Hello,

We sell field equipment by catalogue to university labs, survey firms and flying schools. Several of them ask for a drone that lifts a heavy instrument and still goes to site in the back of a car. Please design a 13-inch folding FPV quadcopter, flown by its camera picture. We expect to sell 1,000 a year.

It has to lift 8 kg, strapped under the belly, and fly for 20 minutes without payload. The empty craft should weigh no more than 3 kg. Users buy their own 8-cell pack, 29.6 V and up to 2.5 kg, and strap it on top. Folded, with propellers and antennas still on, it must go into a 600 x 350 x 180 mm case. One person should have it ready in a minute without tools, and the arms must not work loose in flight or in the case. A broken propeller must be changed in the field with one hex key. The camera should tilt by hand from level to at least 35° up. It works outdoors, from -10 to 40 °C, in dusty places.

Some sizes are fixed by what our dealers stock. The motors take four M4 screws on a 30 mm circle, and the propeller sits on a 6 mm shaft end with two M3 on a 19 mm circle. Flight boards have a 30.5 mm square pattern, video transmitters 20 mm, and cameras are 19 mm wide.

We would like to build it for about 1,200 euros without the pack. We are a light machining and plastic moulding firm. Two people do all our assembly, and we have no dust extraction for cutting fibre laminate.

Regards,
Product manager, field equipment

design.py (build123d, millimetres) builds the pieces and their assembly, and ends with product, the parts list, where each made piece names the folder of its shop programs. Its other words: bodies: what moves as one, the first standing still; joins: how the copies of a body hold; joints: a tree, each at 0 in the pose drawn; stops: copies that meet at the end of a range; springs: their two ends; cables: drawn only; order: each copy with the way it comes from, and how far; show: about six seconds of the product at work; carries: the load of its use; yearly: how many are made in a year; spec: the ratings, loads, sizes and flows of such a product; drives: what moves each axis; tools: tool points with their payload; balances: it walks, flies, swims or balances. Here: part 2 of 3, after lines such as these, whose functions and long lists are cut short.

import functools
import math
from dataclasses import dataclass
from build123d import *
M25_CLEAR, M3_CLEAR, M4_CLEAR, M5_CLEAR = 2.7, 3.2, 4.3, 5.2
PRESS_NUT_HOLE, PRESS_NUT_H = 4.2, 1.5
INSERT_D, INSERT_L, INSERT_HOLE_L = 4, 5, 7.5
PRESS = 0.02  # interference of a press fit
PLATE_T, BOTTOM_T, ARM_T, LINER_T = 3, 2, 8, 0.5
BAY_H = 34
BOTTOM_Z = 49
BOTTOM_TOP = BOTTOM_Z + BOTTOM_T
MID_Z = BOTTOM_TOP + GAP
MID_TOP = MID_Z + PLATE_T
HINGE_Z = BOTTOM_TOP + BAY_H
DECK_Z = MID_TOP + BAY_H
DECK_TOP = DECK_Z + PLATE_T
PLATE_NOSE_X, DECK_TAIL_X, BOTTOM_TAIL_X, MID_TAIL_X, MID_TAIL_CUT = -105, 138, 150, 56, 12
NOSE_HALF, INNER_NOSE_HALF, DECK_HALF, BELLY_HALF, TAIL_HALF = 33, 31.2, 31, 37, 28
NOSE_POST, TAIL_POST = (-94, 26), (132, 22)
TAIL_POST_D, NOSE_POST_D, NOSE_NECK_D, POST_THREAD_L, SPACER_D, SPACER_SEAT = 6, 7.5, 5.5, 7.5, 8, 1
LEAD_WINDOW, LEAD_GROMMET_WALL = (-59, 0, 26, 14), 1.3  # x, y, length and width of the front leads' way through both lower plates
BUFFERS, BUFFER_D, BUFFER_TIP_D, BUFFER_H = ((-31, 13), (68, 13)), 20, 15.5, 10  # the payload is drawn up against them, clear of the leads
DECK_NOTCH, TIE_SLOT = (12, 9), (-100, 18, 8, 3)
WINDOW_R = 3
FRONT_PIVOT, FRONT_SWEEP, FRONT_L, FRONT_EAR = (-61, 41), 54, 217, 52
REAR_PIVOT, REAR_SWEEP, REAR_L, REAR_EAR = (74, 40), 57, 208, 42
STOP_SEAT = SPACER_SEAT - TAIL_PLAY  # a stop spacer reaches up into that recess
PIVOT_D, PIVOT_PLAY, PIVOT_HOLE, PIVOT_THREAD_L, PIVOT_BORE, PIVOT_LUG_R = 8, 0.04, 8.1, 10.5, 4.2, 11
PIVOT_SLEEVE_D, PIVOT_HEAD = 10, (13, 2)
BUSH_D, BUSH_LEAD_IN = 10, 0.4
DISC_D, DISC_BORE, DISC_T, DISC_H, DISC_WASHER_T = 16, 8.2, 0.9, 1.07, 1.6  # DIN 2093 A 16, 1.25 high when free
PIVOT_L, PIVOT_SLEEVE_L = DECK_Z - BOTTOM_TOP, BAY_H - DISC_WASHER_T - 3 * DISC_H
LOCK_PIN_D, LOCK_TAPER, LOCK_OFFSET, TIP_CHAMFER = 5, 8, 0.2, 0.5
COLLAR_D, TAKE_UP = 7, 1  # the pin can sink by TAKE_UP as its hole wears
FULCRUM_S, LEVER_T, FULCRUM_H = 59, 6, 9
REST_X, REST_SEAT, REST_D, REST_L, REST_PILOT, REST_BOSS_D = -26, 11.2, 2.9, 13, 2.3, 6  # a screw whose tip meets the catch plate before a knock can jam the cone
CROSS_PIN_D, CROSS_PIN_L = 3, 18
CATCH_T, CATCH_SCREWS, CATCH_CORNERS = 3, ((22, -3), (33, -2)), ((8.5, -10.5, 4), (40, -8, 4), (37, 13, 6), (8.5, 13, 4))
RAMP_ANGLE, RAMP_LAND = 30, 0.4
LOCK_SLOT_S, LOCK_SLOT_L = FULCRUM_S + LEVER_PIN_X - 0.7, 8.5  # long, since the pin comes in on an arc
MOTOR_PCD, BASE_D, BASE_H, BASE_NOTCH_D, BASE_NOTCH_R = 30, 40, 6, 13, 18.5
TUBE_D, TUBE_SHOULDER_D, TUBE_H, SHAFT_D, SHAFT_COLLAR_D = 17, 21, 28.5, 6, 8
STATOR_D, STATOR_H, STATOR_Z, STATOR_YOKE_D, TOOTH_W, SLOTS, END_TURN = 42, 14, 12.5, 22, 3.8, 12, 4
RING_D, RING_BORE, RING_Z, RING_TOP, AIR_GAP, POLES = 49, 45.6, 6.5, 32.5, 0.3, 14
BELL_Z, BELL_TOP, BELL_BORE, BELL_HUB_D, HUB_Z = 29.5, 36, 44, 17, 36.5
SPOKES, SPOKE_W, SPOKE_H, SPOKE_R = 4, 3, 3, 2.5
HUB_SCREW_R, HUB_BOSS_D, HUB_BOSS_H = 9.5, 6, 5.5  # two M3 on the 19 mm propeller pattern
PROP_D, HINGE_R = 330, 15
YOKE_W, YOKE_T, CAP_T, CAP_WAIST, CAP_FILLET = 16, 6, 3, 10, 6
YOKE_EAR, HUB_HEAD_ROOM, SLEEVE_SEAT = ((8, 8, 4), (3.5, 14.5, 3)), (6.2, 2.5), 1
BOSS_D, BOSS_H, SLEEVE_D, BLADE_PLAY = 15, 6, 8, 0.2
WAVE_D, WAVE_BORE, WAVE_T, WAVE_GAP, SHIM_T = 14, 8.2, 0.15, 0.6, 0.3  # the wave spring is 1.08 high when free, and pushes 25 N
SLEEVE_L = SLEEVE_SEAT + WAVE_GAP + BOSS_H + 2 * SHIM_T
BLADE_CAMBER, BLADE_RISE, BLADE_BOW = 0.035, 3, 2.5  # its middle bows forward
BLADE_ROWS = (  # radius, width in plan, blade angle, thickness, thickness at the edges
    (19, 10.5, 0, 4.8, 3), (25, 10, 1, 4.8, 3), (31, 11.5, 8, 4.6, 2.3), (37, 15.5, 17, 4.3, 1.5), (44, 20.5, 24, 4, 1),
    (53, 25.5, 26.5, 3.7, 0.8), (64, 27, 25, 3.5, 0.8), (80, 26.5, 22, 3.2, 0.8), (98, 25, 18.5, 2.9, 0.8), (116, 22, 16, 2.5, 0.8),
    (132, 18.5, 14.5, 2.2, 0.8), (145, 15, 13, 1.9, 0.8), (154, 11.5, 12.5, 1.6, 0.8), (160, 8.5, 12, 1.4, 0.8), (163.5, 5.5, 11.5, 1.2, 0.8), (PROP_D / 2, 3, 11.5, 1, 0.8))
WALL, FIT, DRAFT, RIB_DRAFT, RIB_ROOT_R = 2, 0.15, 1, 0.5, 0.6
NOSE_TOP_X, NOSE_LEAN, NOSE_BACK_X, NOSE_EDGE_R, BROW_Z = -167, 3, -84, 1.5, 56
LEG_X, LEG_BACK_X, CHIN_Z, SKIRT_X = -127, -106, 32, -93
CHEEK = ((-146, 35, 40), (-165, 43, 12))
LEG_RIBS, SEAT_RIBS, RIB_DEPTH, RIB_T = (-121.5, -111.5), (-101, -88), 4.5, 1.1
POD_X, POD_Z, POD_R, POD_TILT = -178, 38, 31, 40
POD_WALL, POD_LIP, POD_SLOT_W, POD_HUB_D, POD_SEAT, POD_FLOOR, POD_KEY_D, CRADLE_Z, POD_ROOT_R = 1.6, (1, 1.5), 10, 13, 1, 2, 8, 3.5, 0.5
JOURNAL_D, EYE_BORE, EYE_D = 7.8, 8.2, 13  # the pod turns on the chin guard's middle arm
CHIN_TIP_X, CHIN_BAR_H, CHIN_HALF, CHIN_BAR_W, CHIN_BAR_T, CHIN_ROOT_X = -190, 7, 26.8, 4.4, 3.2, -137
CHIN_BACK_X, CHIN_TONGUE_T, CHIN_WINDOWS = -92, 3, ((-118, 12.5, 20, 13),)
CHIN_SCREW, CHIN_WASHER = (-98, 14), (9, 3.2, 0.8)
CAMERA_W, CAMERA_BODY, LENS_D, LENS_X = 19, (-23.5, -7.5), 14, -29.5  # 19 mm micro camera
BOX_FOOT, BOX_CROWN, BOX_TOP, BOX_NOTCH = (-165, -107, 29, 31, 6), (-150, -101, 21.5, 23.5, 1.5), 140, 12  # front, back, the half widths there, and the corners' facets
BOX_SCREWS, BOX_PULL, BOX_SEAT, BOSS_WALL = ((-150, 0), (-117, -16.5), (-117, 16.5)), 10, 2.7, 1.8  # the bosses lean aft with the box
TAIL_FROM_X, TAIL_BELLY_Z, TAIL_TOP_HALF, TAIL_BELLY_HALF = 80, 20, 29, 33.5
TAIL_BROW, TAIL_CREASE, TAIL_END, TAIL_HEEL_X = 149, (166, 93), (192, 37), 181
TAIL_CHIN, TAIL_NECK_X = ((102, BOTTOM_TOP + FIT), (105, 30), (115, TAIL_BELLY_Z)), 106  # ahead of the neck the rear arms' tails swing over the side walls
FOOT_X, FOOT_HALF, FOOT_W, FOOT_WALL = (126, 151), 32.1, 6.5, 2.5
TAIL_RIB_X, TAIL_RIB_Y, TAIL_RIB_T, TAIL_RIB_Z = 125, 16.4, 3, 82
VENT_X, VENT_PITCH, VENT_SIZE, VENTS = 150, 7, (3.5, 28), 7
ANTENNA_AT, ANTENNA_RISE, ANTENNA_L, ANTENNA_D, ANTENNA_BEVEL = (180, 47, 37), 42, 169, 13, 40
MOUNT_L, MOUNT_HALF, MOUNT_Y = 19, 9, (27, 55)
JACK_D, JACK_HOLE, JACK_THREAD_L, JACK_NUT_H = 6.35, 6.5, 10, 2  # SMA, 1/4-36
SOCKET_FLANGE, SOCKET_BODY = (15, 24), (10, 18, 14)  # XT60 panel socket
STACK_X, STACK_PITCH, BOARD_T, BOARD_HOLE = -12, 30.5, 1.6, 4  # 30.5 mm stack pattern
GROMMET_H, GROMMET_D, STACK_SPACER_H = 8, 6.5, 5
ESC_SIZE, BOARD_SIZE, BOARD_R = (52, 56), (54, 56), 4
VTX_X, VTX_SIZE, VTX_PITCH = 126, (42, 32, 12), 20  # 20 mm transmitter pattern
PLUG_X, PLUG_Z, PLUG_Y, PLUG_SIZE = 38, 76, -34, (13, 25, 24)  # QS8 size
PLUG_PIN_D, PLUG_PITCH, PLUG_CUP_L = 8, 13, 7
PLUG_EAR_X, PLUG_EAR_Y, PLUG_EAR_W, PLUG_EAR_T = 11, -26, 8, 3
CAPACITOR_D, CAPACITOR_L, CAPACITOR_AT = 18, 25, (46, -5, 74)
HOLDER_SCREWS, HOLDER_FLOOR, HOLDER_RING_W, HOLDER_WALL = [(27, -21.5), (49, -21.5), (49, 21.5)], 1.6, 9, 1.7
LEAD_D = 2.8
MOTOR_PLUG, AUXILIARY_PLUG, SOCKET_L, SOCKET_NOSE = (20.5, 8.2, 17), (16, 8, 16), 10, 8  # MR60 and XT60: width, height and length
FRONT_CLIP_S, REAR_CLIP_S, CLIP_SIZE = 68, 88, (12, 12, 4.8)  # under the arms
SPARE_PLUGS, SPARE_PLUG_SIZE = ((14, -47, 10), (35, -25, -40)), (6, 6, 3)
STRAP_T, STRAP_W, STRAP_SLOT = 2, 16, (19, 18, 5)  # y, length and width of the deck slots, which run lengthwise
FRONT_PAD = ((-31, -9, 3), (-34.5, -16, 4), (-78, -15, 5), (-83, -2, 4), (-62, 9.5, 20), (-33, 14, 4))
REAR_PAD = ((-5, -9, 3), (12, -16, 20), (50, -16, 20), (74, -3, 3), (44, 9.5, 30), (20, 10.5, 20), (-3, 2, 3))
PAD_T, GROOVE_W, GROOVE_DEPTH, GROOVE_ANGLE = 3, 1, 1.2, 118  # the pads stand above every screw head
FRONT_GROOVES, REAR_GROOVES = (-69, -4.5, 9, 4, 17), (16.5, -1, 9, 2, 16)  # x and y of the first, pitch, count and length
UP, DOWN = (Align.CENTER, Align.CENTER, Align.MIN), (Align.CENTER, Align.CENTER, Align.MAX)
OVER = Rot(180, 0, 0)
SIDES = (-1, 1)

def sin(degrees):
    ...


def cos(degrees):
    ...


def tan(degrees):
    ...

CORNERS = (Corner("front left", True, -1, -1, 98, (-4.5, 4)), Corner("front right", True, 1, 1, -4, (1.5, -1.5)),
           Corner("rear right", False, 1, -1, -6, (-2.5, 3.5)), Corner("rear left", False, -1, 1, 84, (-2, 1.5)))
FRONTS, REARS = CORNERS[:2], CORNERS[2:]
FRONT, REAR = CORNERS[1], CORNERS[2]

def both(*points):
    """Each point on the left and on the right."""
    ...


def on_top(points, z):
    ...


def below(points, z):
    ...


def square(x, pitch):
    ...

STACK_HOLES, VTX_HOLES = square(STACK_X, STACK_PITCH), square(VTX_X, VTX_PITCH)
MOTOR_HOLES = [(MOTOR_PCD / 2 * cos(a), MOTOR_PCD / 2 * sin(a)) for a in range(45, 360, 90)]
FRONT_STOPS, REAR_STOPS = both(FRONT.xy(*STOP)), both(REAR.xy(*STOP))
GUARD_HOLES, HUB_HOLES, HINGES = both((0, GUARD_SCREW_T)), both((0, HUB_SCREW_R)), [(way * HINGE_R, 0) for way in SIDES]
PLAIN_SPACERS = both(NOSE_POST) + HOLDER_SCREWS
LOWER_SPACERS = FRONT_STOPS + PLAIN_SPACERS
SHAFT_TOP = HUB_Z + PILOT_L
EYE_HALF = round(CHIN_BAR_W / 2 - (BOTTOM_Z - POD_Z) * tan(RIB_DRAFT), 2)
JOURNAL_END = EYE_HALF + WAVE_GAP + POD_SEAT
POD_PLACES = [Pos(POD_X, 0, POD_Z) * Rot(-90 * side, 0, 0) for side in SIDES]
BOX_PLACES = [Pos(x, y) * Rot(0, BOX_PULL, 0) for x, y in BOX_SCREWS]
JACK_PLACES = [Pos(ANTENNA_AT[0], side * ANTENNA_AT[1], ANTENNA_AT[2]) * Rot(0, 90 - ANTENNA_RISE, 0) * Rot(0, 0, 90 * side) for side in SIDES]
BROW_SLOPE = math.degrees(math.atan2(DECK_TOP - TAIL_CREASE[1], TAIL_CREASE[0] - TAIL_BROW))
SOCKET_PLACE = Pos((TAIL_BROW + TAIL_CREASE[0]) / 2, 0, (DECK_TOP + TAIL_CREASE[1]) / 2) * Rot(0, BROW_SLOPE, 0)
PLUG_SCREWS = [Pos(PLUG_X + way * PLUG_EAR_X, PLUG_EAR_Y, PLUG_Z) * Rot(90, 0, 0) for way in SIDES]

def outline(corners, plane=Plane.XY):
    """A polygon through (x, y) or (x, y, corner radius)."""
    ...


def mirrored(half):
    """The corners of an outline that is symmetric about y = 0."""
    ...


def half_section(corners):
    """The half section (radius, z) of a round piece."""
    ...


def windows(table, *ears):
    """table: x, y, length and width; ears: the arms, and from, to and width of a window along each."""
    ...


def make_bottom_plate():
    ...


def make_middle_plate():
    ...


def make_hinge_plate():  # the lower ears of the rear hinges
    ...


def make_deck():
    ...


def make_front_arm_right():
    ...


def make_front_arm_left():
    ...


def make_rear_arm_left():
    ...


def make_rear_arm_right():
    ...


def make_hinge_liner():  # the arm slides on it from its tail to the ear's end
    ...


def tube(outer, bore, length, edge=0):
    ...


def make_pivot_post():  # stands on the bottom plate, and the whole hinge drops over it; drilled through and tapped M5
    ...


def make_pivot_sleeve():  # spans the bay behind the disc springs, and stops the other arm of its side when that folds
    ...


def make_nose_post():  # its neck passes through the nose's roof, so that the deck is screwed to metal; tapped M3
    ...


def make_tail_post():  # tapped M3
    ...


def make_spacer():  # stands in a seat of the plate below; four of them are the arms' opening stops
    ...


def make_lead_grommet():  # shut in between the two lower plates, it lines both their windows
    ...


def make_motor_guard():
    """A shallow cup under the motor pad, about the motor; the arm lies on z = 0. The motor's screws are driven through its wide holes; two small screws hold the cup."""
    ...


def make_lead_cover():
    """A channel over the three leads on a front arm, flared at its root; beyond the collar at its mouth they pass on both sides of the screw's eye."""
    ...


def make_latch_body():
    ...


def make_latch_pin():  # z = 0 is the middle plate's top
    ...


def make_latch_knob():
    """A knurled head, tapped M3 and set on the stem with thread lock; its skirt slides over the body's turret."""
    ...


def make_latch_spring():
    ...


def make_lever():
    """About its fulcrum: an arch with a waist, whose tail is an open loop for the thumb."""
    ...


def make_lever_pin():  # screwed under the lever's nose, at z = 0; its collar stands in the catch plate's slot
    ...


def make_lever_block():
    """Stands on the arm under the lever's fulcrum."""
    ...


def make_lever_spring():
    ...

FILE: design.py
def make_catch_plate_left():
    """Drawn in s and t. As the arm opens, the lever's pin rides along the deck's ear, up the ramp, and drops into the slot."""
    (s0, t0, _), (s1, t1, _) = CATCH_CORNERS[:2]
    edge = Plane((s0, t0, 0), x_dir=(t0 - t1, s1 - s0, 0), z_dir=(s1 - s0, t1 - t0, 0))
    with BuildPart() as catch:
        extrude(outline(CATCH_CORNERS), CATCH_T)
        extrude(outline([(0, RAMP_LAND), (CATCH_T / tan(RAMP_ANGLE), RAMP_LAND + CATCH_T), (0, RAMP_LAND + CATCH_T)], edge), REAR_EAR, both=True, mode=Mode.SUBTRACT)
        with BuildSketch():
            with Locations((LOCK_SLOT_S, LEVER_T)):
                SlotOverall(LOCK_SLOT_L + COLLAR_D - LOCK_PIN_D, COLLAR_D + 0.2)
        extrude(amount=CATCH_T, mode=Mode.SUBTRACT)
        with Locations(*CATCH_SCREWS):
            Hole(3 / 2)  # tapped M3
    return catch.part


def other_hand(piece):
    with BuildPart() as mirror_image:
        add(mirror(piece, Plane.XZ, mode=Mode.PRIVATE))
    return mirror_image.part


def make_catch_plate_right():
    return other_hand(make_catch_plate_left())


# Motor: bought complete and balanced; its two bearings are left out

def make_motor_base():
    bore = (SHAFT_D + 0.05) / 2
    with BuildPart() as base:
        revolve(half_section([(bore, 0), (BASE_D / 2, 0), (BASE_D / 2, BASE_H), (TUBE_SHOULDER_D / 2, BASE_H), (TUBE_SHOULDER_D / 2, STATOR_Z), (TUBE_D / 2, STATOR_Z), (TUBE_D / 2, TUBE_H), (bore, TUBE_H)]), Axis.Z)
        with PolarLocations(BASE_NOTCH_R, 4):  # ways for the cooling air and the leads
            Hole(BASE_NOTCH_D / 2)
        with Locations(*MOTOR_HOLES):
            Hole(4 / 2)  # tapped M4 on the 30 mm motor circle
    return base.part


def make_stator_core():
    with BuildPart() as core:
        with BuildSketch():
            Circle(STATOR_D / 2)
            Circle(STATOR_D / 2 - 1.2, mode=Mode.SUBTRACT)
            with PolarLocations(STATOR_D / 2, SLOTS, 180 / SLOTS):
                Rectangle(4, 2, mode=Mode.SUBTRACT)
            with PolarLocations(STATOR_D / 4, SLOTS):
                Rectangle(STATOR_D / 2 - 1, TOOTH_W)
            Circle(STATOR_YOKE_D / 2)
            Circle(TUBE_D / 2, mode=Mode.SUBTRACT)
        extrude(amount=STATOR_H)
    return core.part


def make_stator_winding():
    """Twelve coils round the teeth, linked below the core."""
    inner, outer = STATOR_YOKE_D / 2 + 0.4, STATOR_D / 2 - 1.8
    with BuildPart() as coil:
        for r, width in ((inner, 5.4), (outer, 8)):
            with BuildSketch(Plane.YZ.offset(r)):
                with Locations((0, STATOR_H / 2)):
                    RectangleRounded(width, STATOR_H + 2 * END_TURN - 1, 2.4)
        loft()
        Box(STATOR_D, TOOTH_W, STATOR_H, align=UP, mode=Mode.SUBTRACT)
    with BuildPart() as winding:
        with PolarLocations(0, SLOTS):
            add(coil.part)
        revolve(half_section([(13, -END_TURN), (17, -END_TURN), (17, 1.5 - END_TURN), (13, 1.5 - END_TURN)]), Axis.Z)
    return winding.part


def make_magnet_ring():
    with BuildPart() as ring:
        with BuildSketch(Plane.XY.offset(STATOR_Z)):
            Circle(RING_D / 2 - 0.5)
            Circle(STATOR_D / 2 + AIR_GAP, mode=Mode.SUBTRACT)
            with PolarLocations(RING_BORE / 2 - 1.5, POLES):
                Rectangle(3, 1.6, mode=Mode.SUBTRACT)
        extrude(amount=STATOR_H)
        revolve(half_section([(RING_BORE / 2, RING_Z), (RING_D / 2, RING_Z), (RING_D / 2, RING_TOP), (RING_BORE / 2, RING_TOP)]), Axis.Z)
    return ring.part


def bell_windows():
    with BuildSketch() as windows:
        Circle(BELL_BORE / 2)
        Circle(BELL_HUB_D / 2, mode=Mode.SUBTRACT)
        with PolarLocations(BELL_BORE / 4, SPOKES):
            Rectangle(BELL_BORE / 2 + 2, SPOKE_W, mode=Mode.SUBTRACT)
        fillet(windows.vertices(), SPOKE_R)
    return windows.sketch


def make_motor_bell():
    spigot, hub, rim, web = RING_BORE / 2, BELL_HUB_D / 2, BELL_BORE / 2, BELL_TOP - SPOKE_H
    with BuildPart() as bell:
        revolve(half_section([(SHAFT_D / 2, BELL_Z), (hub, BELL_Z), (hub, web), (rim, web), (rim, BELL_Z), (spigot - 0.3, BELL_Z), (spigot, BELL_Z + 0.3), (spigot, RING_TOP), (RING_D / 2, RING_TOP),
                              (RING_D / 2, BELL_TOP - 0.8), (RING_D / 2 - 0.8, BELL_TOP), (hub, BELL_TOP), (hub, HUB_Z), (SHAFT_D / 2, HUB_Z)]), Axis.Z)
        extrude(bell_windows(), HUB_Z, mode=Mode.SUBTRACT)
        with Locations(*on_top(HUB_HOLES, HUB_Z)):
            Cylinder(HUB_BOSS_D / 2, HUB_BOSS_H, align=DOWN)
            Hole(3 / 2)  # tapped M3
    return bell.part


def make_motor_shaft():
    journal, collar, pilot = SHAFT_D / 2, SHAFT_COLLAR_D / 2, (SHAFT_D - 2 * PRESS) / 2
    with BuildPart() as shaft:
        revolve(half_section([(0, -1.5), (collar, -1.5), (collar, -0.05), (journal, -0.05), (journal, TUBE_H), (collar, TUBE_H), (collar, BELL_Z), (journal, BELL_Z), (journal, HUB_Z),
                              (pilot, HUB_Z), (pilot, SHAFT_TOP - 0.6), (pilot - 0.6, SHAFT_TOP), (0, SHAFT_TOP)]), Axis.Z)  # its end centres the propeller
    return shaft.part


# Propeller: built on the bench from two blades paired by their moment, balanced on a mandrel by scraping the heavier one, and changed as a whole by two screws

def make_hub_yoke():
    ears = [(-HINGE_R, YOKE_W / 2), *[(-x, y, r) for x, y, r in YOKE_EAR], *YOKE_EAR[::-1], (HINGE_R, YOKE_W / 2)]
    with BuildPart() as yoke:
        with BuildSketch():
            SlotCenterToCenter(2 * HINGE_R, YOKE_W)
            add(outline(mirrored(ears)))
        extrude(amount=YOKE_T)
        Hole(SHAFT_D / 2)
        with Locations(*on_top(HUB_HOLES, YOKE_T)):
            CounterBoreHole(M3_CLEAR / 2, HUB_HEAD_ROOM[0] / 2, HUB_HEAD_ROOM[1])
        with Locations(*on_top(HINGES, YOKE_T)):
            CounterBoreHole(4 / 2, (SLEEVE_D + 0.05) / 2, SLEEVE_SEAT)  # tapped M4, under the sleeves' seats
    return yoke.part


def make_hub_cap():
    with BuildPart() as cap:
        with BuildSketch() as plan:
            with Locations(*HINGES):
                Circle(YOKE_W / 2)
            Rectangle(2 * HINGE_R, CAP_WAIST)
            fillet([v for v in plan.vertices() if abs(abs(v.Y) - CAP_WAIST / 2) < 0.01], CAP_FILLET)
        extrude(amount=CAP_T)
        with Locations(*HINGES):
            Hole((M4_CLEAR - 0.1) / 2)
    return cap.part


def make_blade_sleeve():
    return tube(SLEEVE_D, M4_CLEAR - 0.2, SLEEVE_L, 0.2)


def chord_line(row, y, hand):
    """The point of a blade row's chord at y; the leading edge is on the side of hand."""
    radius, _, angle, *_ = row
    rise = BLADE_RISE * (max(radius - 2 * HINGE_R, 0) / (PROP_D / 2 - 2 * HINGE_R)) ** 2
    return Vector(radius - HINGE_R, y, rise + hand * y * tan(angle))


def aerofoil(row, hand):
    radius, width, _, thick, edge = row
    skins, bow = [], BLADE_BOW * sin(180 * max(radius - 2 * HINGE_R, 0) / (PROP_D / 2 - 2 * HINGE_R))
    for side in SIDES:
        points = []
        for k in range(9):
            aft = 0.8 * (k / 8) ** 2 + 0.2 * k / 8
            swell = edge + (thick - edge) * 3.4 * (k / 8) * (1 - aft) ** 1.1 * (1 - 0.55 * k / 8)
            points.append(chord_line(row, hand * (bow + width * (0.5 - aft)), hand) + Vector(0, 0, 4 * BLADE_CAMBER * width * aft * (1 - aft) + side * swell / 2))
        skins.append(Edge.make_spline(points, parameters=list(range(9))))
    under, over = skins
    return Face(Wire([under, Edge.make_line(under @ 1, over @ 1), over, Edge.make_line(over @ 0, under @ 0)]))


@functools.cache
def blade(hand):
    """About its hinge, along +x."""
    with BuildPart() as piece:
        loft([aerofoil(row, hand) for row in BLADE_ROWS])
        with BuildSketch():
            Circle(BOSS_D / 2)
        extrude(amount=BOSS_H / 2, both=True, taper=1)
        Hole((SLEEVE_D + BLADE_PLAY) / 2)
    return piece.part


def make_blade_ccw():
    return blade(1)


def make_blade_cw():
    return other_hand(blade(1))


# Housings

def nose_front(z, inset=0):
    """A point on the nose's leaning front wall."""
    return NOSE_TOP_X - (DECK_Z - z) * tan(NOSE_LEAN) + inset, z


def nose_skin(inset, radius=0):
    """The nose's outside, or a room inside it; its sides spread downward by the draft."""
    aft, top = NOSE_BACK_X + 10, DECK_Z - min(inset, WALL)
    section = [(-1, NOSE_HALF + (DECK_Z + 1) * tan(DRAFT) - inset), (top, NOSE_HALF + (DECK_Z - top) * tan(DRAFT) - inset)]
    with BuildPart() as skin:
        extrude(outline([nose_front(-1, inset), (aft, -1), (aft, top), nose_front(top, inset)], Plane.XZ), 2 * NOSE_HALF, both=True)
        extrude(outline([(y, z) for z, y in mirrored(section)], Plane.YZ), 2 * POD_X, mode=Mode.INTERSECT)
        if radius:
            fillet([edge for edge in skin.edges() if edge.center().Z > 0 and edge.center().X < aft - 1], radius)
    return skin.part


def nose_side():
    """The side walls' outline: they pass outside the lower plates, and are cut back where the front arms' roots swing."""
    ahead, sill = POD_X - POD_R, MID_Z + FIT
    return outline([(ahead, BROW_Z), (ahead, DECK_TOP), (NOSE_BACK_X, DECK_TOP), (NOSE_BACK_X - 2, sill, 1), (SKIRT_X, sill, 1), (SKIRT_X - 1, BOTTOM_Z - 5, 3), (LEG_BACK_X, CHIN_Z, 5),
                    (LEG_BACK_X - 1.5, 0, 3), (LEG_X + 1.5, 0, 3), (LEG_X, CHIN_Z, 3), *CHEEK, nose_front(BROW_Z)], Plane.XZ)


def make_nose_housing():
    """Roof, front wall, cheeks round the camera pod and front legs; open below and aft.
    It drops over the nose posts' necks; its roof is shut in between their shoulders and the deck, and two pairs of ribs stand on the middle plate."""
    with BuildPart() as ribs:
        for x, bottom in [*[(x, 0) for x in LEG_RIBS], *[(x, MID_TOP) for x in SEAT_RIBS]]:
            root = RIB_T / 2 + (DECK_Z - bottom) * tan(RIB_DRAFT)
            extrude(outline([(x - RIB_T / 2, bottom), (x + RIB_T / 2, bottom), (x + root, DECK_Z), (x - root, DECK_Z)], Plane.XZ), 2 * NOSE_HALF, both=True)
        add(nose_skin(WALL + RIB_DEPTH), mode=Mode.SUBTRACT)
        add(nose_skin(WALL / 2), mode=Mode.INTERSECT)
    brow_x = nose_front(BROW_Z, 2 * WALL)[0]
    with BuildPart() as nose:
        add(nose_skin(0, NOSE_EDGE_R))
        extrude(nose_side(), 2 * NOSE_HALF, both=True, mode=Mode.INTERSECT)
        add(nose_skin(WALL, WALL / 2), mode=Mode.SUBTRACT)
        with BuildSketch(Plane.YZ.offset(brow_x)):  # the front wall arches over the pod
            add(outline([(y, z) for z, y in mirrored([(z, NOSE_HALF + (DECK_Z - z) * tan(DRAFT) - WALL) for z in (CHIN_Z, BROW_Z)])]))
            with Locations((0, POD_Z)):
                Circle(POD_R - 0.5)
        extrude(amount=-POD_R, mode=Mode.SUBTRACT)
        add(ribs.part)
        fillet([edge for edge in nose.edges(Select.NEW) if edge.length > 2 * RIB_DEPTH], RIB_ROOT_R)
        with Locations(*[Pos(0, 0, DECK_Z) * place * Pos(0, 0, -BOX_SEAT) for place in BOX_PLACES]):  # seats for the nose box's screws
            Cone(3.2, 3.8, 1.5, align=UP)
        with BuildSketch(Plane.XY.offset(DECK_Z)):
            with Locations((PLATE_NOSE_X + DECK_NOTCH[0] / 2 - 2, 0)):  # the satellite lead's way
                RectangleRounded(DECK_NOTCH[0] + 4, DECK_NOTCH[1], WINDOW_R)
            with Locations(*[(x - BOX_SEAT / 2 * sin(BOX_PULL), y) for x, y in BOX_SCREWS]):
                Circle((M3_CLEAR + 0.5) / 2)
            with Locations(*both(NOSE_POST)):
                Circle((NOSE_NECK_D + 0.2) / 2)
        extrude(amount=-2 * WALL, mode=Mode.SUBTRACT)
    return nose.part


def chin_bow():
    tongue = BOTTOM_Z - CHIN_TONGUE_T
    with BuildSketch(Plane.XZ) as bow:
        with BuildLine():
            Polyline((CHIN_ROOT_X, CHIN_Z), (CHIN_ROOT_X + 2, BOTTOM_Z), (PLATE_NOSE_X, BOTTOM_Z), (PLATE_NOSE_X, tongue), (LEG_X, CHIN_Z))
            TangentArc((CHIN_TIP_X + 0.5, 0), (LEG_X, CHIN_Z), tangent=(1, 0))
            Line((CHIN_TIP_X + 0.5, 0), (CHIN_TIP_X, CHIN_BAR_H))
            TangentArc((CHIN_TIP_X, CHIN_BAR_H), (CHIN_ROOT_X, CHIN_Z), tangent=(1, -0.1))
        make_face()
    return bow.sketch


def chin_arm():  # carries the pod, and its two edges are the tilt's stops
    r, knee = EYE_D / 2, POD_X + POD_R + 2
    with BuildSketch(Plane.XZ) as side:
        add(outline([(POD_X, POD_Z - r), (knee + 8, POD_Z - r, 20), (CHIN_BACK_X - 2, BOTTOM_Z - CHIN_TONGUE_T), (CHIN_BACK_X - 2, BOTTOM_Z), (CHIN_ROOT_X + 2, BOTTOM_Z), (knee, POD_Z + r, 4), (POD_X, POD_Z + r)]))
        with Locations((POD_X, POD_Z)):
            Circle(r)
    return side.sketch


def chin_moulding():
    def web(side, y):
        """A side view, made as thick as a bar; it thins downward by the draft."""
        top, bottom = CHIN_BAR_W / 2, CHIN_BAR_W / 2 - (BOTTOM_Z + 1) * tan(RIB_DRAFT)
        with BuildPart() as piece:
            extrude(side, 2 * CHIN_HALF, both=True)
            extrude(outline([(y - top, BOTTOM_Z), (y - bottom, -1), (y + bottom, -1), (y + top, BOTTOM_Z)], Plane.YZ), 2 * POD_X, mode=Mode.INTERSECT)
        return piece.part

    bow_y, (x, y) = CHIN_HALF - CHIN_BAR_W / 2, CHIN_SCREW
    webs = [web(chin_arm(), 0), *[web(chin_bow(), side * bow_y) for side in SIDES]]
    with BuildPart() as guard:
        extrude(outline(mirrored([(CHIN_ROOT_X + 2, bow_y), (x - 4, bow_y, 3), (CHIN_BACK_X, y + 4, 4)]), Plane.XY.offset(BOTTOM_Z)), -CHIN_TONGUE_T, taper=DRAFT)
        extrude(windows(CHIN_WINDOWS), BOTTOM_Z, mode=Mode.SUBTRACT)
        add(webs)
        extrude(outline([(CHIN_TIP_X + 0.5, 0), (CHIN_TIP_X + CHIN_BAR_T, 0), (CHIN_TIP_X + CHIN_BAR_T + 0.3, CHIN_BAR_H - 1), (CHIN_TIP_X + 0.5 / CHIN_BAR_H, CHIN_BAR_H - 1)], Plane.XZ), bow_y, both=True)
        with Locations(*both(CHIN_SCREW)):
            Hole((M3_CLEAR + 0.2) / 2)
    return guard.part


def make_chin_guard():
    """Two bows and a cross bar under the camera pod, and the arm that carries it, on a tongue that two screws with large washers hold under the bottom plate."""
    with BuildPart() as guard:
        add(chin_moulding())
        with Locations(*POD_PLACES):
            Hole(EYE_BORE / 2, CHIN_BAR_W)
    return guard.part


def box_skin(inset):
    """The nose box's outside, or a room inside it."""
    height = BOX_TOP - DECK_Z

    def level(z):
        front, back, front_half, back_half, facet = (a + (b - a) * z / height for a, b in zip(BOX_FOOT, BOX_CROWN))
        front, back, front_half, back_half = front + inset, back - inset, front_half - inset, back_half - inset
        half = [(front, front_half - facet), (front + facet, front_half), (back - facet, back_half), (back, back_half - facet)]
        return outline(mirrored([(x, y, 1.5) for x, y in half]), Plane.XY.offset(z))

    with BuildPart() as skin:
        loft([level(0), level(height - inset)], ruled=True)
        fillet(skin.faces().sort_by(Axis.Z)[-1].edges(), WALL / 2)
    return skin.part


def make_nose_box():
    """The satellite module's cover; it stands on z = 0."""
    length, r = BOX_TOP - DECK_Z + 5, INSERT_D / 2
    spread = length * tan(RIB_DRAFT)
    with BuildPart() as bosses:
        with Locations(*[place * Pos(0, 0, -1) for place in BOX_PLACES]):
            Cone(r + BOSS_WALL, r + BOSS_WALL + spread, length, align=UP)
            Cone(r + 0.02, r - spread, length, align=UP, mode=Mode.SUBTRACT)
        add(box_skin(WALL - 0.1), mode=Mode.INTERSECT)
    with BuildPart() as box:
        add(box_skin(0))
        add(box_skin(WALL), mode=Mode.SUBTRACT)
        add(bosses.part)
        with Locations(Pos(BOX_FOOT[0] + 0.3, 0) * Rot(0, BOX_PULL, 0)):  # a land for the gate
            Box(WALL, 2 * NOSE_HALF, 4 * WALL, align=(Align.MAX, Align.CENTER, Align.CENTER), mode=Mode.SUBTRACT)
        extrude(outline([(-BOX_NOTCH / 2, 0), (BOX_NOTCH / 2, 0), (BOX_NOTCH / 2 - 1, BOX_NOTCH, 2), (1 - BOX_NOTCH / 2, BOX_NOTCH, 2)], Plane.YZ.offset(BOX_FOOT[1])), 2 * WALL, both=True, mode=Mode.SUBTRACT)
    return box.part


def pod_half(side, shell):
    """One half of the ball, with its rim on z = 0: a cradle for the camera, the lens's opening, and the slot in which the chin guard's arm swings."""
    (front, back), half, edge = CAMERA_BODY, CAMERA_W / 2 + 0.2, EYE_D / 2 + EYE_HALF * tan(DRAFT)
    front, back = front - 0.1, back + 0.1
    wall = [(front - RIB_T, half + RIB_T), (back + RIB_T, half + RIB_T), (back + RIB_T, half - 3), (back, half - 3), (back, half), (front, half)]
    slot = [(POD_R / 2, -edge), (2 * POD_R, -edge), *[(x * cos(POD_TILT) - edge * sin(POD_TILT), x * sin(POD_TILT) + edge * cos(POD_TILT)) for x in (2 * POD_R, POD_R / 2)]]
    with BuildPart() as cradle:
        extrude(outline(mirrored(wall), Plane.XY.offset(CRADLE_Z)), POD_R, taper=-RIB_DRAFT)
        extrude(outline(mirrored([(sum(CAMERA_BODY) / 2 + way * RIB_T / 2, half + 0.5) for way in SIDES]), Plane.XY.offset(half - 0.1)), POD_R, taper=-RIB_DRAFT)
        Sphere(POD_R - POD_WALL / 2, mode=Mode.INTERSECT)
    with BuildPart() as pod:
        add(shell)
        add(cradle.part)
        fillet(pod.edges(Select.NEW), POD_ROOT_R)
        with Locations(Pos(-POD_R, 0, 0) * Rot(0, -90, 0)):
            CounterSinkHole(LENS_D / 2 + 0.2, LENS_D / 2 + 2.5, POD_R + front + 0.5, 90)
        extrude(outline([(x, -side * z) for x, z in slot]), POD_SLOT_W / 2, both=True, taper=DRAFT, mode=Mode.SUBTRACT)
    return pod.part


def make_camera_pod_left():
    """Its lip enters the right half, and its journal passes through the arm's eye; four ribs end on the eye's face."""
    inside, (lip_t, lip_h), spread = POD_R - POD_WALL, POD_LIP, (JOURNAL_END + POD_R) * tan(RIB_DRAFT)
    lip = inside - FIT - lip_t
    with BuildPart() as hub:
        with Locations((0, 0, -JOURNAL_END)):
            Cone(JOURNAL_D / 2, JOURNAL_D / 2 + spread, JOURNAL_END + POD_R, align=UP)
        with BuildSketch(Plane.XY.offset(EYE_HALF)):
            with PolarLocations(0, 2, 45, 180):
                Rectangle(POD_HUB_D, RIB_T)
        extrude(amount=POD_R - EYE_HALF, taper=-RIB_DRAFT)
        fillet([edge for edge in hub.edges(Select.NEW) if edge.length > POD_HUB_D], POD_ROOT_R)
        Sphere(POD_R - POD_WALL / 2, mode=Mode.INTERSECT)
        with Locations((0, 0, -JOURNAL_END)):
            Cone(INSERT_D / 2, INSERT_D / 2 - spread, JOURNAL_END + inside, align=UP, mode=Mode.SUBTRACT)
    with BuildPart() as shell:
        with BuildSketch(Plane.XZ):
            Circle(POD_R)
            Circle(inside, mode=Mode.SUBTRACT)
            Rectangle(POD_R, POD_R, align=Align.MIN, mode=Mode.INTERSECT)
            add(outline([(lip, -lip_h), (lip + lip_t, -lip_h), (lip + lip_t, 0), (inside + 0.5, 0), (lip - 0.2, 10)]))
        revolve(axis=Axis.Z)
        add(hub.part)
        fillet(shell.edges(Select.NEW), POD_ROOT_R)
    return pod_half(-1, shell.part)


def pod_key_way():
    """The driver's way to the screw that draws the two halves together"""
    with BuildPart() as way:
        with Locations((0, 0, JOURNAL_END + POD_FLOOR)):
            Cone(POD_KEY_D / 2, POD_KEY_D / 2 + POD_R * tan(RIB_DRAFT), POD_R, align=UP)
    return way.part


def make_camera_pod_right():
    """Its hub takes the journal's end, and presses the wave spring onto the arm's eye."""
    with BuildPart() as hub:
        with Locations((0, 0, JOURNAL_END - POD_SEAT)):
            Cone(POD_HUB_D / 2, POD_HUB_D / 2 + POD_R * tan(RIB_DRAFT), POD_R, align=UP)
        Sphere(POD_R - POD_WALL / 2, mode=Mode.INTERSECT)
    with BuildPart() as shell:
        Sphere(POD_R, 0, 90, align=UP)
        Sphere(POD_R - POD_WALL, mode=Mode.SUBTRACT)
        add(hub.part)
        fillet(shell.edges(Select.NEW), POD_ROOT_R)
        add(pod_key_way(), mode=Mode.SUBTRACT)
        with Locations(OVER):
            CounterBoreHole((M3_CLEAR + 0.2) / 2, (JOURNAL_D + 0.2) / 2, JOURNAL_END, POD_R / 2)
    return pod_half(1, shell.part)


def tail_skin(inset, radius=0):
    """The tail's outside, or a room inside it; it narrows aft by the draft, and its sides lean inward."""
    rise = (DECK_TAIL_X - TAIL_FROM_X) * tan(DRAFT)
    top = TAIL_TOP_HALF + rise
    brow = (TAIL_BROW - 20 * cos(BROW_SLOPE), DECK_TOP + 20 * sin(BROW_SLOPE))
    heel = (2 * TAIL_HEEL_X - TAIL_END[0], 2 * TAIL_BELLY_Z - TAIL_END[1])
    with BuildSketch(Plane.YZ.offset(TAIL_FROM_X)) as mouth:
        Polygon((-TAIL_BELLY_HALF, TAIL_BELLY_Z), (TAIL_BELLY_HALF, TAIL_BELLY_Z), (top, DECK_TOP + rise), (-top, DECK_TOP + rise), align=None)
        if inset:
            offset(amount=-inset)
    with BuildSketch(Plane.XZ) as side:
        Polygon((0, heel[1]), heel, TAIL_END, TAIL_CREASE, brow, (0, brow[1]), align=None)
        if inset:
            offset(amount=-inset)
    with BuildPart() as skin:
        extrude(mouth.sketch, TAIL_END[0] - TAIL_FROM_X + 1, taper=DRAFT)
        extrude(side.sketch, 2 * TAIL_BELLY_HALF, both=True, mode=Mode.INTERSECT)
        if radius:
            fillet([edge for edge in skin.edges() if edge.center().X > TAIL_FROM_X + 1], radius)
    return skin.part


def on_mount(along, across, *radius):
    """A corner of an antenna mount's side view, from the antenna's foot."""
    x, _, z = ANTENNA_AT
    return x + along * cos(ANTENNA_RISE) - across * sin(ANTENNA_RISE), z + along * sin(ANTENNA_RISE) + across * cos(ANTENNA_RISE), *radius


def mount_side():
    return outline([on_mount(0, MOUNT_HALF, WALL), on_mount(0, -MOUNT_HALF), on_mount(-MOUNT_L, -MOUNT_HALF, WALL), on_mount(-MOUNT_L, MOUNT_HALF)], Plane.XZ)


def mount_hollow():
    """The side view of the room under a mount's roof, down through the belly."""
    front, back = on_mount(-MOUNT_L, MOUNT_HALF), on_mount(0, -MOUNT_HALF)
    return outline([(front[0] - WALL, 0), front, on_mount(-MOUNT_L, MOUNT_HALF - WALL), on_mount(-WALL, MOUNT_HALF - WALL, WALL / 2), on_mount(-WALL, -MOUNT_HALF), back, (back[0] + WALL, 0)], Plane.XZ)


def mount_body(profile, side, inset=0):
    """A side view, drawn out from the tail's wall between two drafted flanks."""
    inner, outer, lean = MOUNT_Y[0], MOUNT_Y[1] - inset, ANTENNA_AT[2] * tan(DRAFT)
    flanks = [(inner - lean, 0), (outer + lean, 0), (outer - lean, 2 * ANTENNA_AT[2]), (inner + lean, 2 * ANTENNA_AT[2])]
    with BuildPart() as body:
        extrude(profile, 2 * outer, both=True)
        extrude(outline([(side * y, z) for y, z in flanks], Plane.YZ), 2 * TAIL_END[0], mode=Mode.INTERSECT)
    return body.part


def tail_front():
    """The side walls' front edge, from the deck down to the belly: they run on between the hinge plate and the bottom plate, up to the rear pivots."""
    return [(TAIL_NECK_X + 0.5, DECK_TOP + 5), (TAIL_NECK_X, HINGE_Z - FIT, 2), (TAIL_FROM_X + 2, HINGE_Z - FIT, 2), *[(TAIL_FROM_X + 1, TAIL_CHIN[0][1] + z) for z in (3, 0)], *TAIL_CHIN]

def tail_moulding():
    """Open ahead and under the deck, with two feet, a hollow antenna mount on each side, and two pairs of ribs; the lower pair wedges onto the bottom plate's end."""
    lower_z = BOTTOM_TOP - (TAIL_END[0] - BOTTOM_TAIL_X) * tan(RIB_DRAFT)
    (front, back), inner, web = FOOT_X, FOOT_HALF - FOOT_W, FOOT_HALF - FOOT_WALL
    channel = [(front, inner), (front, FOOT_HALF), (back, FOOT_HALF), (back, inner), (back - FOOT_WALL, inner), (back - FOOT_WALL, web, 1), (front + FOOT_WALL, web, 1), (front + FOOT_WALL, inner)]
    with BuildPart() as ribs:
        with BuildSketch(Plane.YZ.offset(TAIL_END[0])):
            with Locations(*[(side * (TAIL_RIB_Y + 10), z + TAIL_RIB_T / 2) for side in SIDES for z in (lower_z, TAIL_RIB_Z)]):
                Rectangle(20, TAIL_RIB_T)
        extrude(amount=TAIL_RIB_X - TAIL_END[0], taper=RIB_DRAFT)
        add(tail_skin(WALL / 2), mode=Mode.INTERSECT)
    with BuildPart() as tail:
        add(tail_skin(0))
        for side in SIDES:
            extrude(outline([(x, side * y, *r) for x, y, *r in channel], Plane.XY.offset(TAIL_BELLY_Z + 1.5)), -TAIL_BELLY_Z - 1.5, taper=DRAFT)
            add(mount_body(mount_side(), side))
            add(mount_body(mount_hollow(), side, WALL), mode=Mode.SUBTRACT)
        add(tail_skin(WALL, WALL / 2), mode=Mode.SUBTRACT)
        add(ribs.part)
        fillet([edge for edge in tail.edges(Select.NEW) if edge.length > FOOT_W], RIB_ROOT_R)
        extrude(outline([*tail_front(), (0, TAIL_BELLY_Z), (0, DECK_TOP + 5)], Plane.XZ), 2 * TAIL_BELLY_HALF, both=True, mode=Mode.SUBTRACT)
        with Locations((DECK_TAIL_X + 2 * FIT, 0, DECK_Z)):
            Box(40, 3 * TAIL_TOP_HALF, 2 * PLATE_T, align=(Align.MAX, Align.CENTER, Align.MIN), mode=Mode.SUBTRACT)
        with BuildSketch(Plane.XY.offset(TAIL_BELLY_Z - 1)):
            with Locations(*both(TAIL_POST)):  # for the driver
                Circle(3.2)
            with Locations((VENT_X, 0)):  # the transmitter's cooling air leaves here
                with GridLocations(VENT_PITCH, 0, VENTS, 1):
                    RectangleRounded(*VENT_SIZE, 1.2)
        extrude(amount=WALL + 3, mode=Mode.SUBTRACT)
        with BuildSketch(Plane.XY.offset(DECK_TOP)):
            with Locations((SOCKET_PLACE.position.X - 0.5, 0)):
                RectangleRounded(SOCKET_BODY[0] + 0.8, SOCKET_BODY[1] + 2 * FIT, 1)
        extrude(amount=TAIL_CREASE[1] - DECK_TOP - WALL, mode=Mode.SUBTRACT)
    return tail.part


def make_tail_housing():
    """It slides in under the deck, and the tail posts pin its ribs."""
    with BuildPart() as tail:
        add(tail_moulding())
        with Locations(*[(x, y, DECK_Z) for x, y in both(TAIL_POST)]):
            Hole(TAIL_POST_D / 2 + 0.05, DECK_Z - BOTTOM_Z + 1)
        with Locations(*[place * Pos(0, 0, 1) for place in JACK_PLACES]):
            Hole(JACK_HOLE / 2, WALL + 2)
    return tail.part


def make_plug_holder():  # a bridge that the battery plug's ears are screwed to, and a ring for the capacitor; it stands on z = 0
    (wide, high, _), (can_x, can_y, can_z) = PLUG_SIZE, CAPACITOR_AT
    z, bridge_y, ring_x, (far_x, far_y) = PLUG_Z - MID_TOP, PLUG_EAR_Y + HOLDER_RING_W / 2, can_x + 2 + HOLDER_RING_W / 2, HOLDER_SCREWS[-1]
    with BuildPart() as holder:
        with Locations((PLUG_X, bridge_y)):
            Box(2 * PLUG_EAR_X + PLUG_EAR_W, HOLDER_RING_W, z + PLUG_EAR_W / 2, align=UP)
            Box(wide + 0.4 + 2 * HOLDER_WALL, HOLDER_RING_W, z + high / 2 + 0.2 + HOLDER_WALL, align=UP)
            Box(wide + 0.4, HOLDER_RING_W, z + high / 2 + 0.2, align=UP, mode=Mode.SUBTRACT)
        with Locations((far_x + 2, (bridge_y + far_y) / 2)):
            Box(HOLDER_RING_W + 1, far_y - bridge_y, HOLDER_FLOOR, align=UP)
        with Locations((far_x, far_y)):
            Cylinder(INSERT_D + 0.2, INSERT_HOLE_L, align=UP)
        with Locations((ring_x, can_y)):
            Box(HOLDER_RING_W, CAPACITOR_D / 2, can_z - MID_TOP, align=UP)
        with Locations(Pos(ring_x, can_y, can_z - MID_TOP) * Rot(0, 90, 0)):
            Cylinder(CAPACITOR_D / 2 + HOLDER_WALL, HOLDER_RING_W)
            Cylinder(CAPACITOR_D / 2 + 0.1, HOLDER_RING_W, mode=Mode.SUBTRACT)
        with Locations(*below(HOLDER_SCREWS, 0), *[Pos(0, 0, -MID_TOP) * place for place in PLUG_SCREWS]):
            Hole(INSERT_D / 2, INSERT_HOLE_L)
    return holder.part


def grip_pad(corners, grooves):
    x, y, pitch, count, length = grooves
    with BuildPart() as pad:
        extrude(outline(corners), PAD_T, taper=2 * DRAFT)
        with BuildSketch(Plane.XY.offset(PAD_T)):
            with Locations(*[(x + k * pitch, y) for k in range(count)]):
                SlotOverall(length, GROOVE_W, rotation=GROOVE_ANGLE)
        extrude(amount=-GROOVE_DEPTH, taper=2 * DRAFT, mode=Mode.SUBTRACT)
    return pad.part


def make_front_pad():
    return grip_pad(FRONT_PAD, FRONT_GROOVES)


def make_rear_pad():
    return grip_pad(REAR_PAD, REAR_GROOVES)


def make_flight_board():
    with BuildPart() as board:
        with BuildSketch():
            RectangleRounded(*BOARD_SIZE, BOARD_R)
        extrude(amount=BOARD_T)
        with Locations(*square(0, STACK_PITCH)):
            Hole(BOARD_HOLE / 2)
    return board.part


# Bought units

def strap(slot, lean, foot):
    """A hook-and-loop strap that is drawn tight under the deck and up through its two slots; the deck's top is z = 0."""
    within, line = STRAP_SLOT[0] - STRAP_SLOT[2] / 2, Edge.make_spline([Vector(*p) for p in foot])
    stations = [k / 40 for k in range(41)]

    def skin(side):
        """The webbing keeps its thickness where it leans, so that its foot is wider there."""
        normals = [(line % u).cross(Vector(0, 0, 1)) for u in stations]
        return [line @ u + n * side * STRAP_T / 2 * math.hypot(1, n.Y * tan(lean)) for u, n in zip(stations, normals)]

    with BuildSketch() as plan:
        with BuildLine():
            inner, outer = Spline(skin(1)), Spline(skin(-1))
            Line(inner @ 0, outer @ 0)
            Line(inner @ 1, outer @ 1)
        make_face()
    t, out, edges = STRAP_T, within + STRAP_T, [slot + way * STRAP_W / 2 for way in SIDES]
    feet = [sorted(p.Y + t / 2 * tan(lean) for p in line.intersect(Plane.YZ.offset(x))) for x in edges]
    under_deck = [(0, -within), (0, -out), (-PLATE_T - t, -out), (-PLATE_T - t, out), (0, out), (0, within), (-PLATE_T, within), (-PLATE_T, -within)]
    with BuildPart() as band:
        extrude(plan.sketch, STRAP_W, dir=(0, sin(lean), cos(lean)))
        extrude(outline([(y, z) for z, y in under_deck], Plane.YZ.offset(slot)), STRAP_W / 2, both=True)
        for k, bend in enumerate((-within, out)):  # from each slot to the loop
            extrude(outline([(edges[0], feet[0][k]), (edges[1], feet[1][k]), (edges[1], bend), (edges[0], bend)]), t)
    return band.part


def make_speed_controller():
    with BuildPart() as board:
        with BuildSketch():
            RectangleRounded(*ESC_SIZE, BOARD_R)
        extrude(amount=BOARD_T)
        with Locations(*both((0, ESC_SIZE[1] / 2 - 4.5))):
            with GridLocations(7, 0, 6, 1):  # the lower row of transistors
                Box(5, 6, 1.2, align=DOWN)
        with Locations(*square(0, STACK_PITCH)):
            Hole(BOARD_HOLE / 2)
    return board.part


def make_heat_sink():
    with BuildPart() as sink:
        Box(ESC_SIZE[0] - 10, ESC_SIZE[1] - 1, 2, align=UP)
        with GridLocations(5, 0, 9, 1):
            Box(2, ESC_SIZE[1] - 1, 5.5, align=UP)
        with Locations(*square(0, STACK_PITCH)):
            Box(12, GROMMET_D + 2, 12, mode=Mode.SUBTRACT)
    return sink.part


def make_grommet():
    lip = (GROMMET_H - BOARD_T) / 2
    with BuildPart() as grommet:
        revolve(half_section([(1.5, 0), (GROMMET_D / 2, 0), (GROMMET_D / 2, lip), (BOARD_HOLE / 2, lip), (BOARD_HOLE / 2, lip + BOARD_T), (GROMMET_D / 2, lip + BOARD_T), (GROMMET_D / 2, GROMMET_H), (1.5, GROMMET_H)]), Axis.Z)
    return grommet.part


def make_video_transmitter():
    length, width, height = VTX_SIZE
    with BuildPart() as unit:
        Box(length, width, height, align=UP)
        with Locations((0, 0, height)):
            with GridLocations(0, 4, 1, 7):
                Box(length, 2, 4, align=DOWN, mode=Mode.SUBTRACT)
        with Locations(*below(square(0, VTX_PITCH), 0)):
            Hole(3 / 2, 6.5)
    return unit.part


def module(length, width, height):
    with BuildPart() as unit:
        Box(length, width, height, align=UP)
        fillet(unit.edges().filter_by(Axis.Z), min(length, width) / 10)
    return unit.part


def make_camera():
    front, back = CAMERA_BODY
    with BuildPart() as camera:
        with Locations(((front + back) / 2, 0)):
            Box(back - front, CAMERA_W, CAMERA_W)
        chamfer(camera.edges().filter_by(Axis.X), 1.5)
        with BuildSketch(Plane.YZ.offset(front)):
            Circle(LENS_D / 2)
        extrude(amount=LENS_X - front)
    return camera.part


def make_battery_plug():
    """Panel plug with two ears and two solder cups; its mouth is at z = 0 and looks up."""
    wide, high, long = PLUG_SIZE
    pins = [(0, side * PLUG_PITCH / 2, -1.5) for side in SIDES]

    def section(inset):
        return outline([(-wide / 2 + inset, -high / 2 + inset, 1), (wide / 2 - inset, -high / 2 + inset, 1), (wide / 2 - inset, high / 2 - inset, 4), (-wide / 2 + inset, high / 2 - inset, 4)])

    with BuildPart() as plug:
        extrude(section(0), -long)
        with BuildSketch(Plane.XY.offset(PLUG_Y - PLUG_EAR_Y)):
            SlotCenterToCenter(2 * PLUG_EAR_X, PLUG_EAR_W)
        extrude(amount=PLUG_EAR_T)
        extrude(section(1), -long / 2, mode=Mode.SUBTRACT)
        with Locations(*pins):
            Cylinder(PLUG_PIN_D / 2, long + PLUG_CUP_L - 1.5, align=DOWN)
        with Locations(*[(way * PLUG_EAR_X, 0) for way in SIDES]):
            Hole(M3_CLEAR / 2)
    return plug.part


def lead_plug(width, height, length):
    """The shrouded half of a lead's connector, with its mouth at z = 0; the pins and the housing's key are left out"""
    with BuildPart() as plug:
        with BuildSketch():
            RectangleRounded(height, width, 2.5)
        extrude(amount=length)
        with BuildSketch():
            RectangleRounded(height - 2, width - 2, 1.5)
        extrude(amount=SOCKET_NOSE, mode=Mode.SUBTRACT)
    return plug.part


def lead_socket(width, height, _):
    """The live half, whose nose is a push fit in the shroud."""
    with BuildPart() as socket:
        with BuildSketch():
            RectangleRounded(height, width, 2.5)
        extrude(amount=-SOCKET_L)
        with BuildSketch():
            RectangleRounded(height - 2 + PRESS, width - 2 + PRESS, 1.5)
        extrude(amount=SOCKET_NOSE - 0.5)
    return socket.part


def make_auxiliary_socket():
    wide, high, deep = SOCKET_BODY
    with BuildPart() as socket:
        with BuildSketch():
            RectangleRounded(*SOCKET_FLANGE, 5.5)
        extrude(amount=1.5)
        with BuildSketch():
            RectangleRounded(wide, high, 2)
        extrude(amount=-deep)
        with BuildSketch(Plane.XY.offset(1.5)):
            RectangleRounded(wide - 1.5, high - 1.5, 3)
            RectangleRounded(wide - 4, high - 4, 2, mode=Mode.SUBTRACT)
        extrude(amount=-8, mode=Mode.SUBTRACT)
        with Locations(*[(0, y, 1.5) for y in (-3.6, 3.6)]):
            Hole(1.75, 8)
    return socket.part


def make_capacitor():
    with BuildPart() as can:
        Cylinder(CAPACITOR_D / 2, CAPACITOR_L, align=UP)
        fillet(can.edges().filter_by(GeomType.CIRCLE), 0.8)
    return can.part


def make_lead_clip():
    length, width, height = CLIP_SIZE
    with BuildPart() as clip:
        Box(length, width, height, align=DOWN)
        with Locations((0, 0, -height / 2)):
            Box(length, width - 2.4, LEAD_D + 0.2, mode=Mode.SUBTRACT)
        with Locations((0, 0, -height / 2)):
            Box(length, LEAD_D - 0.4, height, align=DOWN, mode=Mode.SUBTRACT)
    return clip.part


def make_jack_nut():
    with BuildPart() as nut:
        with BuildSketch():
            RegularPolygon(4, 6, major_radius=False)
        extrude(amount=JACK_NUT_H)
        Hole(JACK_D / 2)
    return nut.part


def make_antenna_jack():
    with BuildPart() as jack:
        Cylinder(JACK_D / 2, JACK_THREAD_L, align=UP)
        with BuildSketch():
            RegularPolygon(4, 6, major_radius=False)
        extrude(amount=-2)
        Cylinder(2, 7, align=DOWN)
    return jack.part


def make_antenna():
    """It stands on z = 0, screwed onto its jack; its tip is cut on the slant."""
    r = ANTENNA_D / 2
    with BuildPart() as antenna:
        revolve(half_section([(0, 0), (r, 0, 1), (r, ANTENNA_D), (r - 0.5, ANTENNA_L), (0, ANTENNA_L)]), Axis.Z)
        with Locations(Pos(r, 0, ANTENNA_L - 1) * Rot(0, -ANTENNA_BEVEL, 0)):
            Box(4 * ANTENNA_D, 2 * ANTENNA_D, ANTENNA_D, align=UP, mode=Mode.SUBTRACT)
        with Locations(OVER):
            Hole(JACK_D / 2, JACK_THREAD_L - WALL - JACK_NUT_H + 1)
    return antenna.part


# Standard parts

def screw(kind, d, length):
    """kind: "button" (ISO 7380), "wafer" (wide and flat), "tapping" (pan head, pointed) or "sunk" (ISO 10642)."""
    r, tip = d / 2, 0.12 * d
    shank = [(0, -length), (r - tip, -length), (r, tip - length)]
    if kind == "button":
        head, top = 0.95 * d, 0.55 * d
        corners = [(r, 0), (head, 0), (head, 0.15 * top), (0.9 * head, 0.42 * top), (0.68 * head, 0.76 * top), (0.42 * head, top), (0, top)]
    elif kind == "wafer":
        head, top = PIVOT_HEAD[0] / 2, PIVOT_HEAD[1]
        corners = [(r, 0), (head, 0), (head, top - 0.6), (head - 0.6, top), (0, top)]
    elif kind == "tapping":
        head, top, shank = 0.95 * d, 0.83 * d, [(0, -length), (0.1 * d, -length), (r, 0.8 * d - length)]
        corners = [(r, 0), (head, 0), (head, 0.58 * top), (0.65 * head, top), (0, top)]
    else:
        head, top = 1.12 * d, 0
        corners = [(r, r - head), (head, 0), (0, 0)]
    with BuildPart() as piece:
        revolve(half_section(shank + corners), Axis.Z)
        with BuildSketch(Plane.XY.offset(top)):
            RegularPolygon(0.31 * d, 6, major_radius=False)
        extrude(amount=-0.36 * d, mode=Mode.SUBTRACT)
    return piece.part


def lock_nut(d, flats, body, height):
    with BuildPart() as nut:
        with BuildSketch():
            RegularPolygon(flats / 2, 6, major_radius=False)
        extrude(amount=body)
        Cylinder(0.46 * flats, height, align=UP)
        Hole(d / 2)
    return nut.part


def make_press_nut():
    with BuildPart() as nut:
        Cylinder(3.15, PRESS_NUT_H, align=UP)
        Cylinder(PRESS_NUT_HOLE / 2, 0.9, align=DOWN)
        Hole(3 / 2)
    return nut.part


def make_insert():
    with BuildPart() as insert:
        Cylinder(INSERT_D / 2, INSERT_L, align=DOWN)
        Hole(3 / 2)
    return insert.part


def dowel(d, length):
    with BuildPart() as pin:
        Cylinder(d / 2, length, align=UP)
        chamfer(pin.edges().filter_by(GeomType.CIRCLE), d / 10)
    return pin.part


def make_disc_spring():
    """At its working height; the outer edge stands on z = 0."""
    with BuildPart() as disc:
        revolve(half_section([(DISC_D / 2, 0), (DISC_D / 2, DISC_T), (DISC_BORE / 2, DISC_H), (DISC_BORE / 2, DISC_H - DISC_T)]), Axis.Z)
    return disc.part


def make_payload_buffer():
    with BuildPart() as buffer:
        Cone(BUFFER_TIP_D / 2, BUFFER_D / 2, BUFFER_H, align=DOWN)
        fillet(buffer.edges().group_by(Axis.Z)[0], 3)
    return buffer.part


def make_wave_spring():
    """Three waves, at its working height."""
    swing = (WAVE_GAP - WAVE_T) / 2
    rims = [Edge.make_spline([(d / 2 * cos(a), d / 2 * sin(a), swing + swing * cos(3 * a)) for a in range(0, 360, 10)], periodic=True) for d in (WAVE_BORE, WAVE_D)]
    with BuildPart() as spring:
        extrude(Face.make_surface_from_curves(*rims), WAVE_T, dir=(0, 0, 1))
    return spring.part


def blade_places(corners, z):
    return [c.rotor(z) * Rot(0, 0, turn) * Pos(HINGE_R, 0) * Rot(0, 0, swing) for c in corners for turn, swing in zip((0, 180), c.swing)]


if __name__ == "__main__":
    liner, pivot_post, pivot_sleeve, spacer = make_hinge_liner(), make_pivot_post(), make_pivot_sleeve(), make_spacer()
    nose_post, tail_post, guard, lead_cover, press_nut = make_nose_post(), make_tail_post(), make_motor_guard(), make_lead_cover(), make_press_nut()
    latch_body, latch_pin, latch_knob, latch_spring = make_latch_body(), make_latch_pin(), make_latch_knob(), make_latch_spring()
    lever, lever_pin, lever_block, lever_spring = make_lever(), make_lever_pin(), make_lever_block(), make_lever_spring()
    base, core, winding, ring, bell, shaft = make_motor_base(), make_stator_core(), make_stator_winding(), make_magnet_ring(), make_motor_bell(), make_motor_shaft()
    yoke, cap, sleeve, blade_cw, blade_ccw = make_hub_yoke(), make_hub_cap(), make_blade_sleeve(), make_blade_cw(), make_blade_ccw()
    lead_clip, jack_nut, motor_plug, motor_socket, buffer = make_lead_clip(), make_jack_nut(), lead_plug(*MOTOR_PLUG), lead_socket(*MOTOR_PLUG), make_payload_buffer()
    bush, disc_spring, disc_washer, chin_washer = tube(BUSH_D, PIVOT_D, ARM_T, 0.2), make_disc_spring(), tube(DISC_D, 8.4, DISC_WASHER_T), tube(*CHIN_WASHER)
    m3x6, m3x8, m3x10, m3x12, m3x20, m3x30 = (screw("button", 3, length) for length in (6, 8, 10, 12, 20, 30))
    m4x8, m4x16, m5x10, rest_screw = screw("button", 4, 8), screw("button", 4, 16), screw("wafer", 5, 10), screw("tapping", REST_D, REST_L)
    sunk_m25, sunk_m3x6, sunk_m3x20 = screw("sunk", 2.5, 6), screw("sunk", 3, 6), screw("sunk", 3, 20)
    nut_m3, insert, wave_spring, blade_shim = lock_nut(3, 5.5, 2.4, 4), make_insert(), make_wave_spring(), tube(WAVE_D, SLEEVE_D + 0.1, SHIM_T)
    cross_pin = dowel(CROSS_PIN_D, CROSS_PIN_L)
    grommet, stack_spacer, jack, antenna, spare_plug = make_grommet(), tube(6, 3.2, STACK_SPACER_H), make_antenna_jack(), make_antenna(), module(*SPARE_PLUG_SIZE)
    pivots = both(FRONT_PIVOT, REAR_PIVOT)
    box_feet, journal_end = [Pos(0, 0, DECK_Z) * place * OVER for place in BOX_PLACES], POD_PLACES[1] * Pos(0, 0, JOURNAL_END)
    ears = on_top(pivots[:2], MID_TOP) + below(pivots[2:], HINGE_Z)  # where the disc springs press
    discs = [Pos(0, 0, DISC_WASHER_T), Pos(0, 0, DISC_WASHER_T + 2 * DISC_H) * OVER, Pos(0, 0, DISC_WASHER_T + 2 * DISC_H)]

    assembly = Compound(children=[
        Location((0, 0, BOTTOM_Z)) * make_bottom_plate(),  # Bottom plate-1
        Location((0, 0, MID_Z)) * make_middle_plate(),  # Middle plate-1
        Location((0, 0, HINGE_Z)) * make_hinge_plate(),  # Hinge plate-1
        Location((0, 0, DECK_Z)) * make_deck(),  # Deck-1
        FRONTS[0].at(0, 0, FRONT.z) * make_front_arm_left(),  # Front arm left-1
        FRONTS[1].at(0, 0, FRONT.z) * make_front_arm_right(),  # Front arm right-1
        REARS[0].at(0, 0, REAR.z) * make_rear_arm_right(),  # Rear arm right-1
        REARS[1].at(0, 0, REAR.z) * make_rear_arm_left(),  # Rear arm left-1
        *[c.at(0, 0, c.z) * bush for c in CORNERS],  # Pivot bush
        *[c.flat(c.z + z, LINER_T) * liner for c in CORNERS for z in (-LINER_T, ARM_T)],  # Hinge liner
        *[place * pivot_post for place in on_top(pivots, BOTTOM_TOP)],  # Pivot post
        *[place * disc_washer for place in ears],  # Pivot washer
        *[place * disc * disc_spring for disc in discs for place in ears],  # Disc spring
        *[place * Pos(0, 0, BAY_H - PIVOT_SLEEVE_L) * pivot_sleeve for place in ears],  # Pivot sleeve
        *[place * m5x10 for place in below(pivots, BOTTOM_Z) + on_top(pivots[2:], DECK_TOP)],  # Pivot screw, thread lock
        *[place * m5x10 for place in on_top(pivots[:2], DECK_TOP)],  # Black pivot screw, thread lock
        *[place * spacer for place in on_top(FRONT_STOPS, BOTTOM_TOP - STOP_SEAT) + on_top(PLAIN_SPACERS, BOTTOM_TOP - SPACER_SEAT) + on_top(REAR_STOPS, HINGE_Z + PLATE_T - STOP_SEAT)],  # Spacer
        Location((LEAD_WINDOW[0], 0, BOTTOM_TOP)) * make_lead_grommet(),  # Lead grommet-1
        *[place * buffer for place in on_top(both(*BUFFERS), BOTTOM_Z)],  # Payload buffer
        *[place * press_nut for place in on_top(FRONT_STOPS + STACK_HOLES, MID_TOP) + below(REAR_STOPS, HINGE_Z) + on_top(both(CHIN_SCREW), BOTTOM_TOP)],  # Press nut
        *[place * m3x20 for place in below(LOWER_SPACERS, BOTTOM_Z)],  # Frame screw, thread lock
        *[place * chin_washer for place in below(both(CHIN_SCREW), BOTTOM_Z - CHIN_TONGUE_T)],  # Chin washer
        *[place * m3x10 for place in below(both(CHIN_SCREW), BOTTOM_Z - CHIN_TONGUE_T - CHIN_WASHER[2])],  # Chin screw, thread lock
        *[place * m3x8 for place in on_top(both(NOSE_POST), DECK_TOP)],  # Nose screw, nylon patch
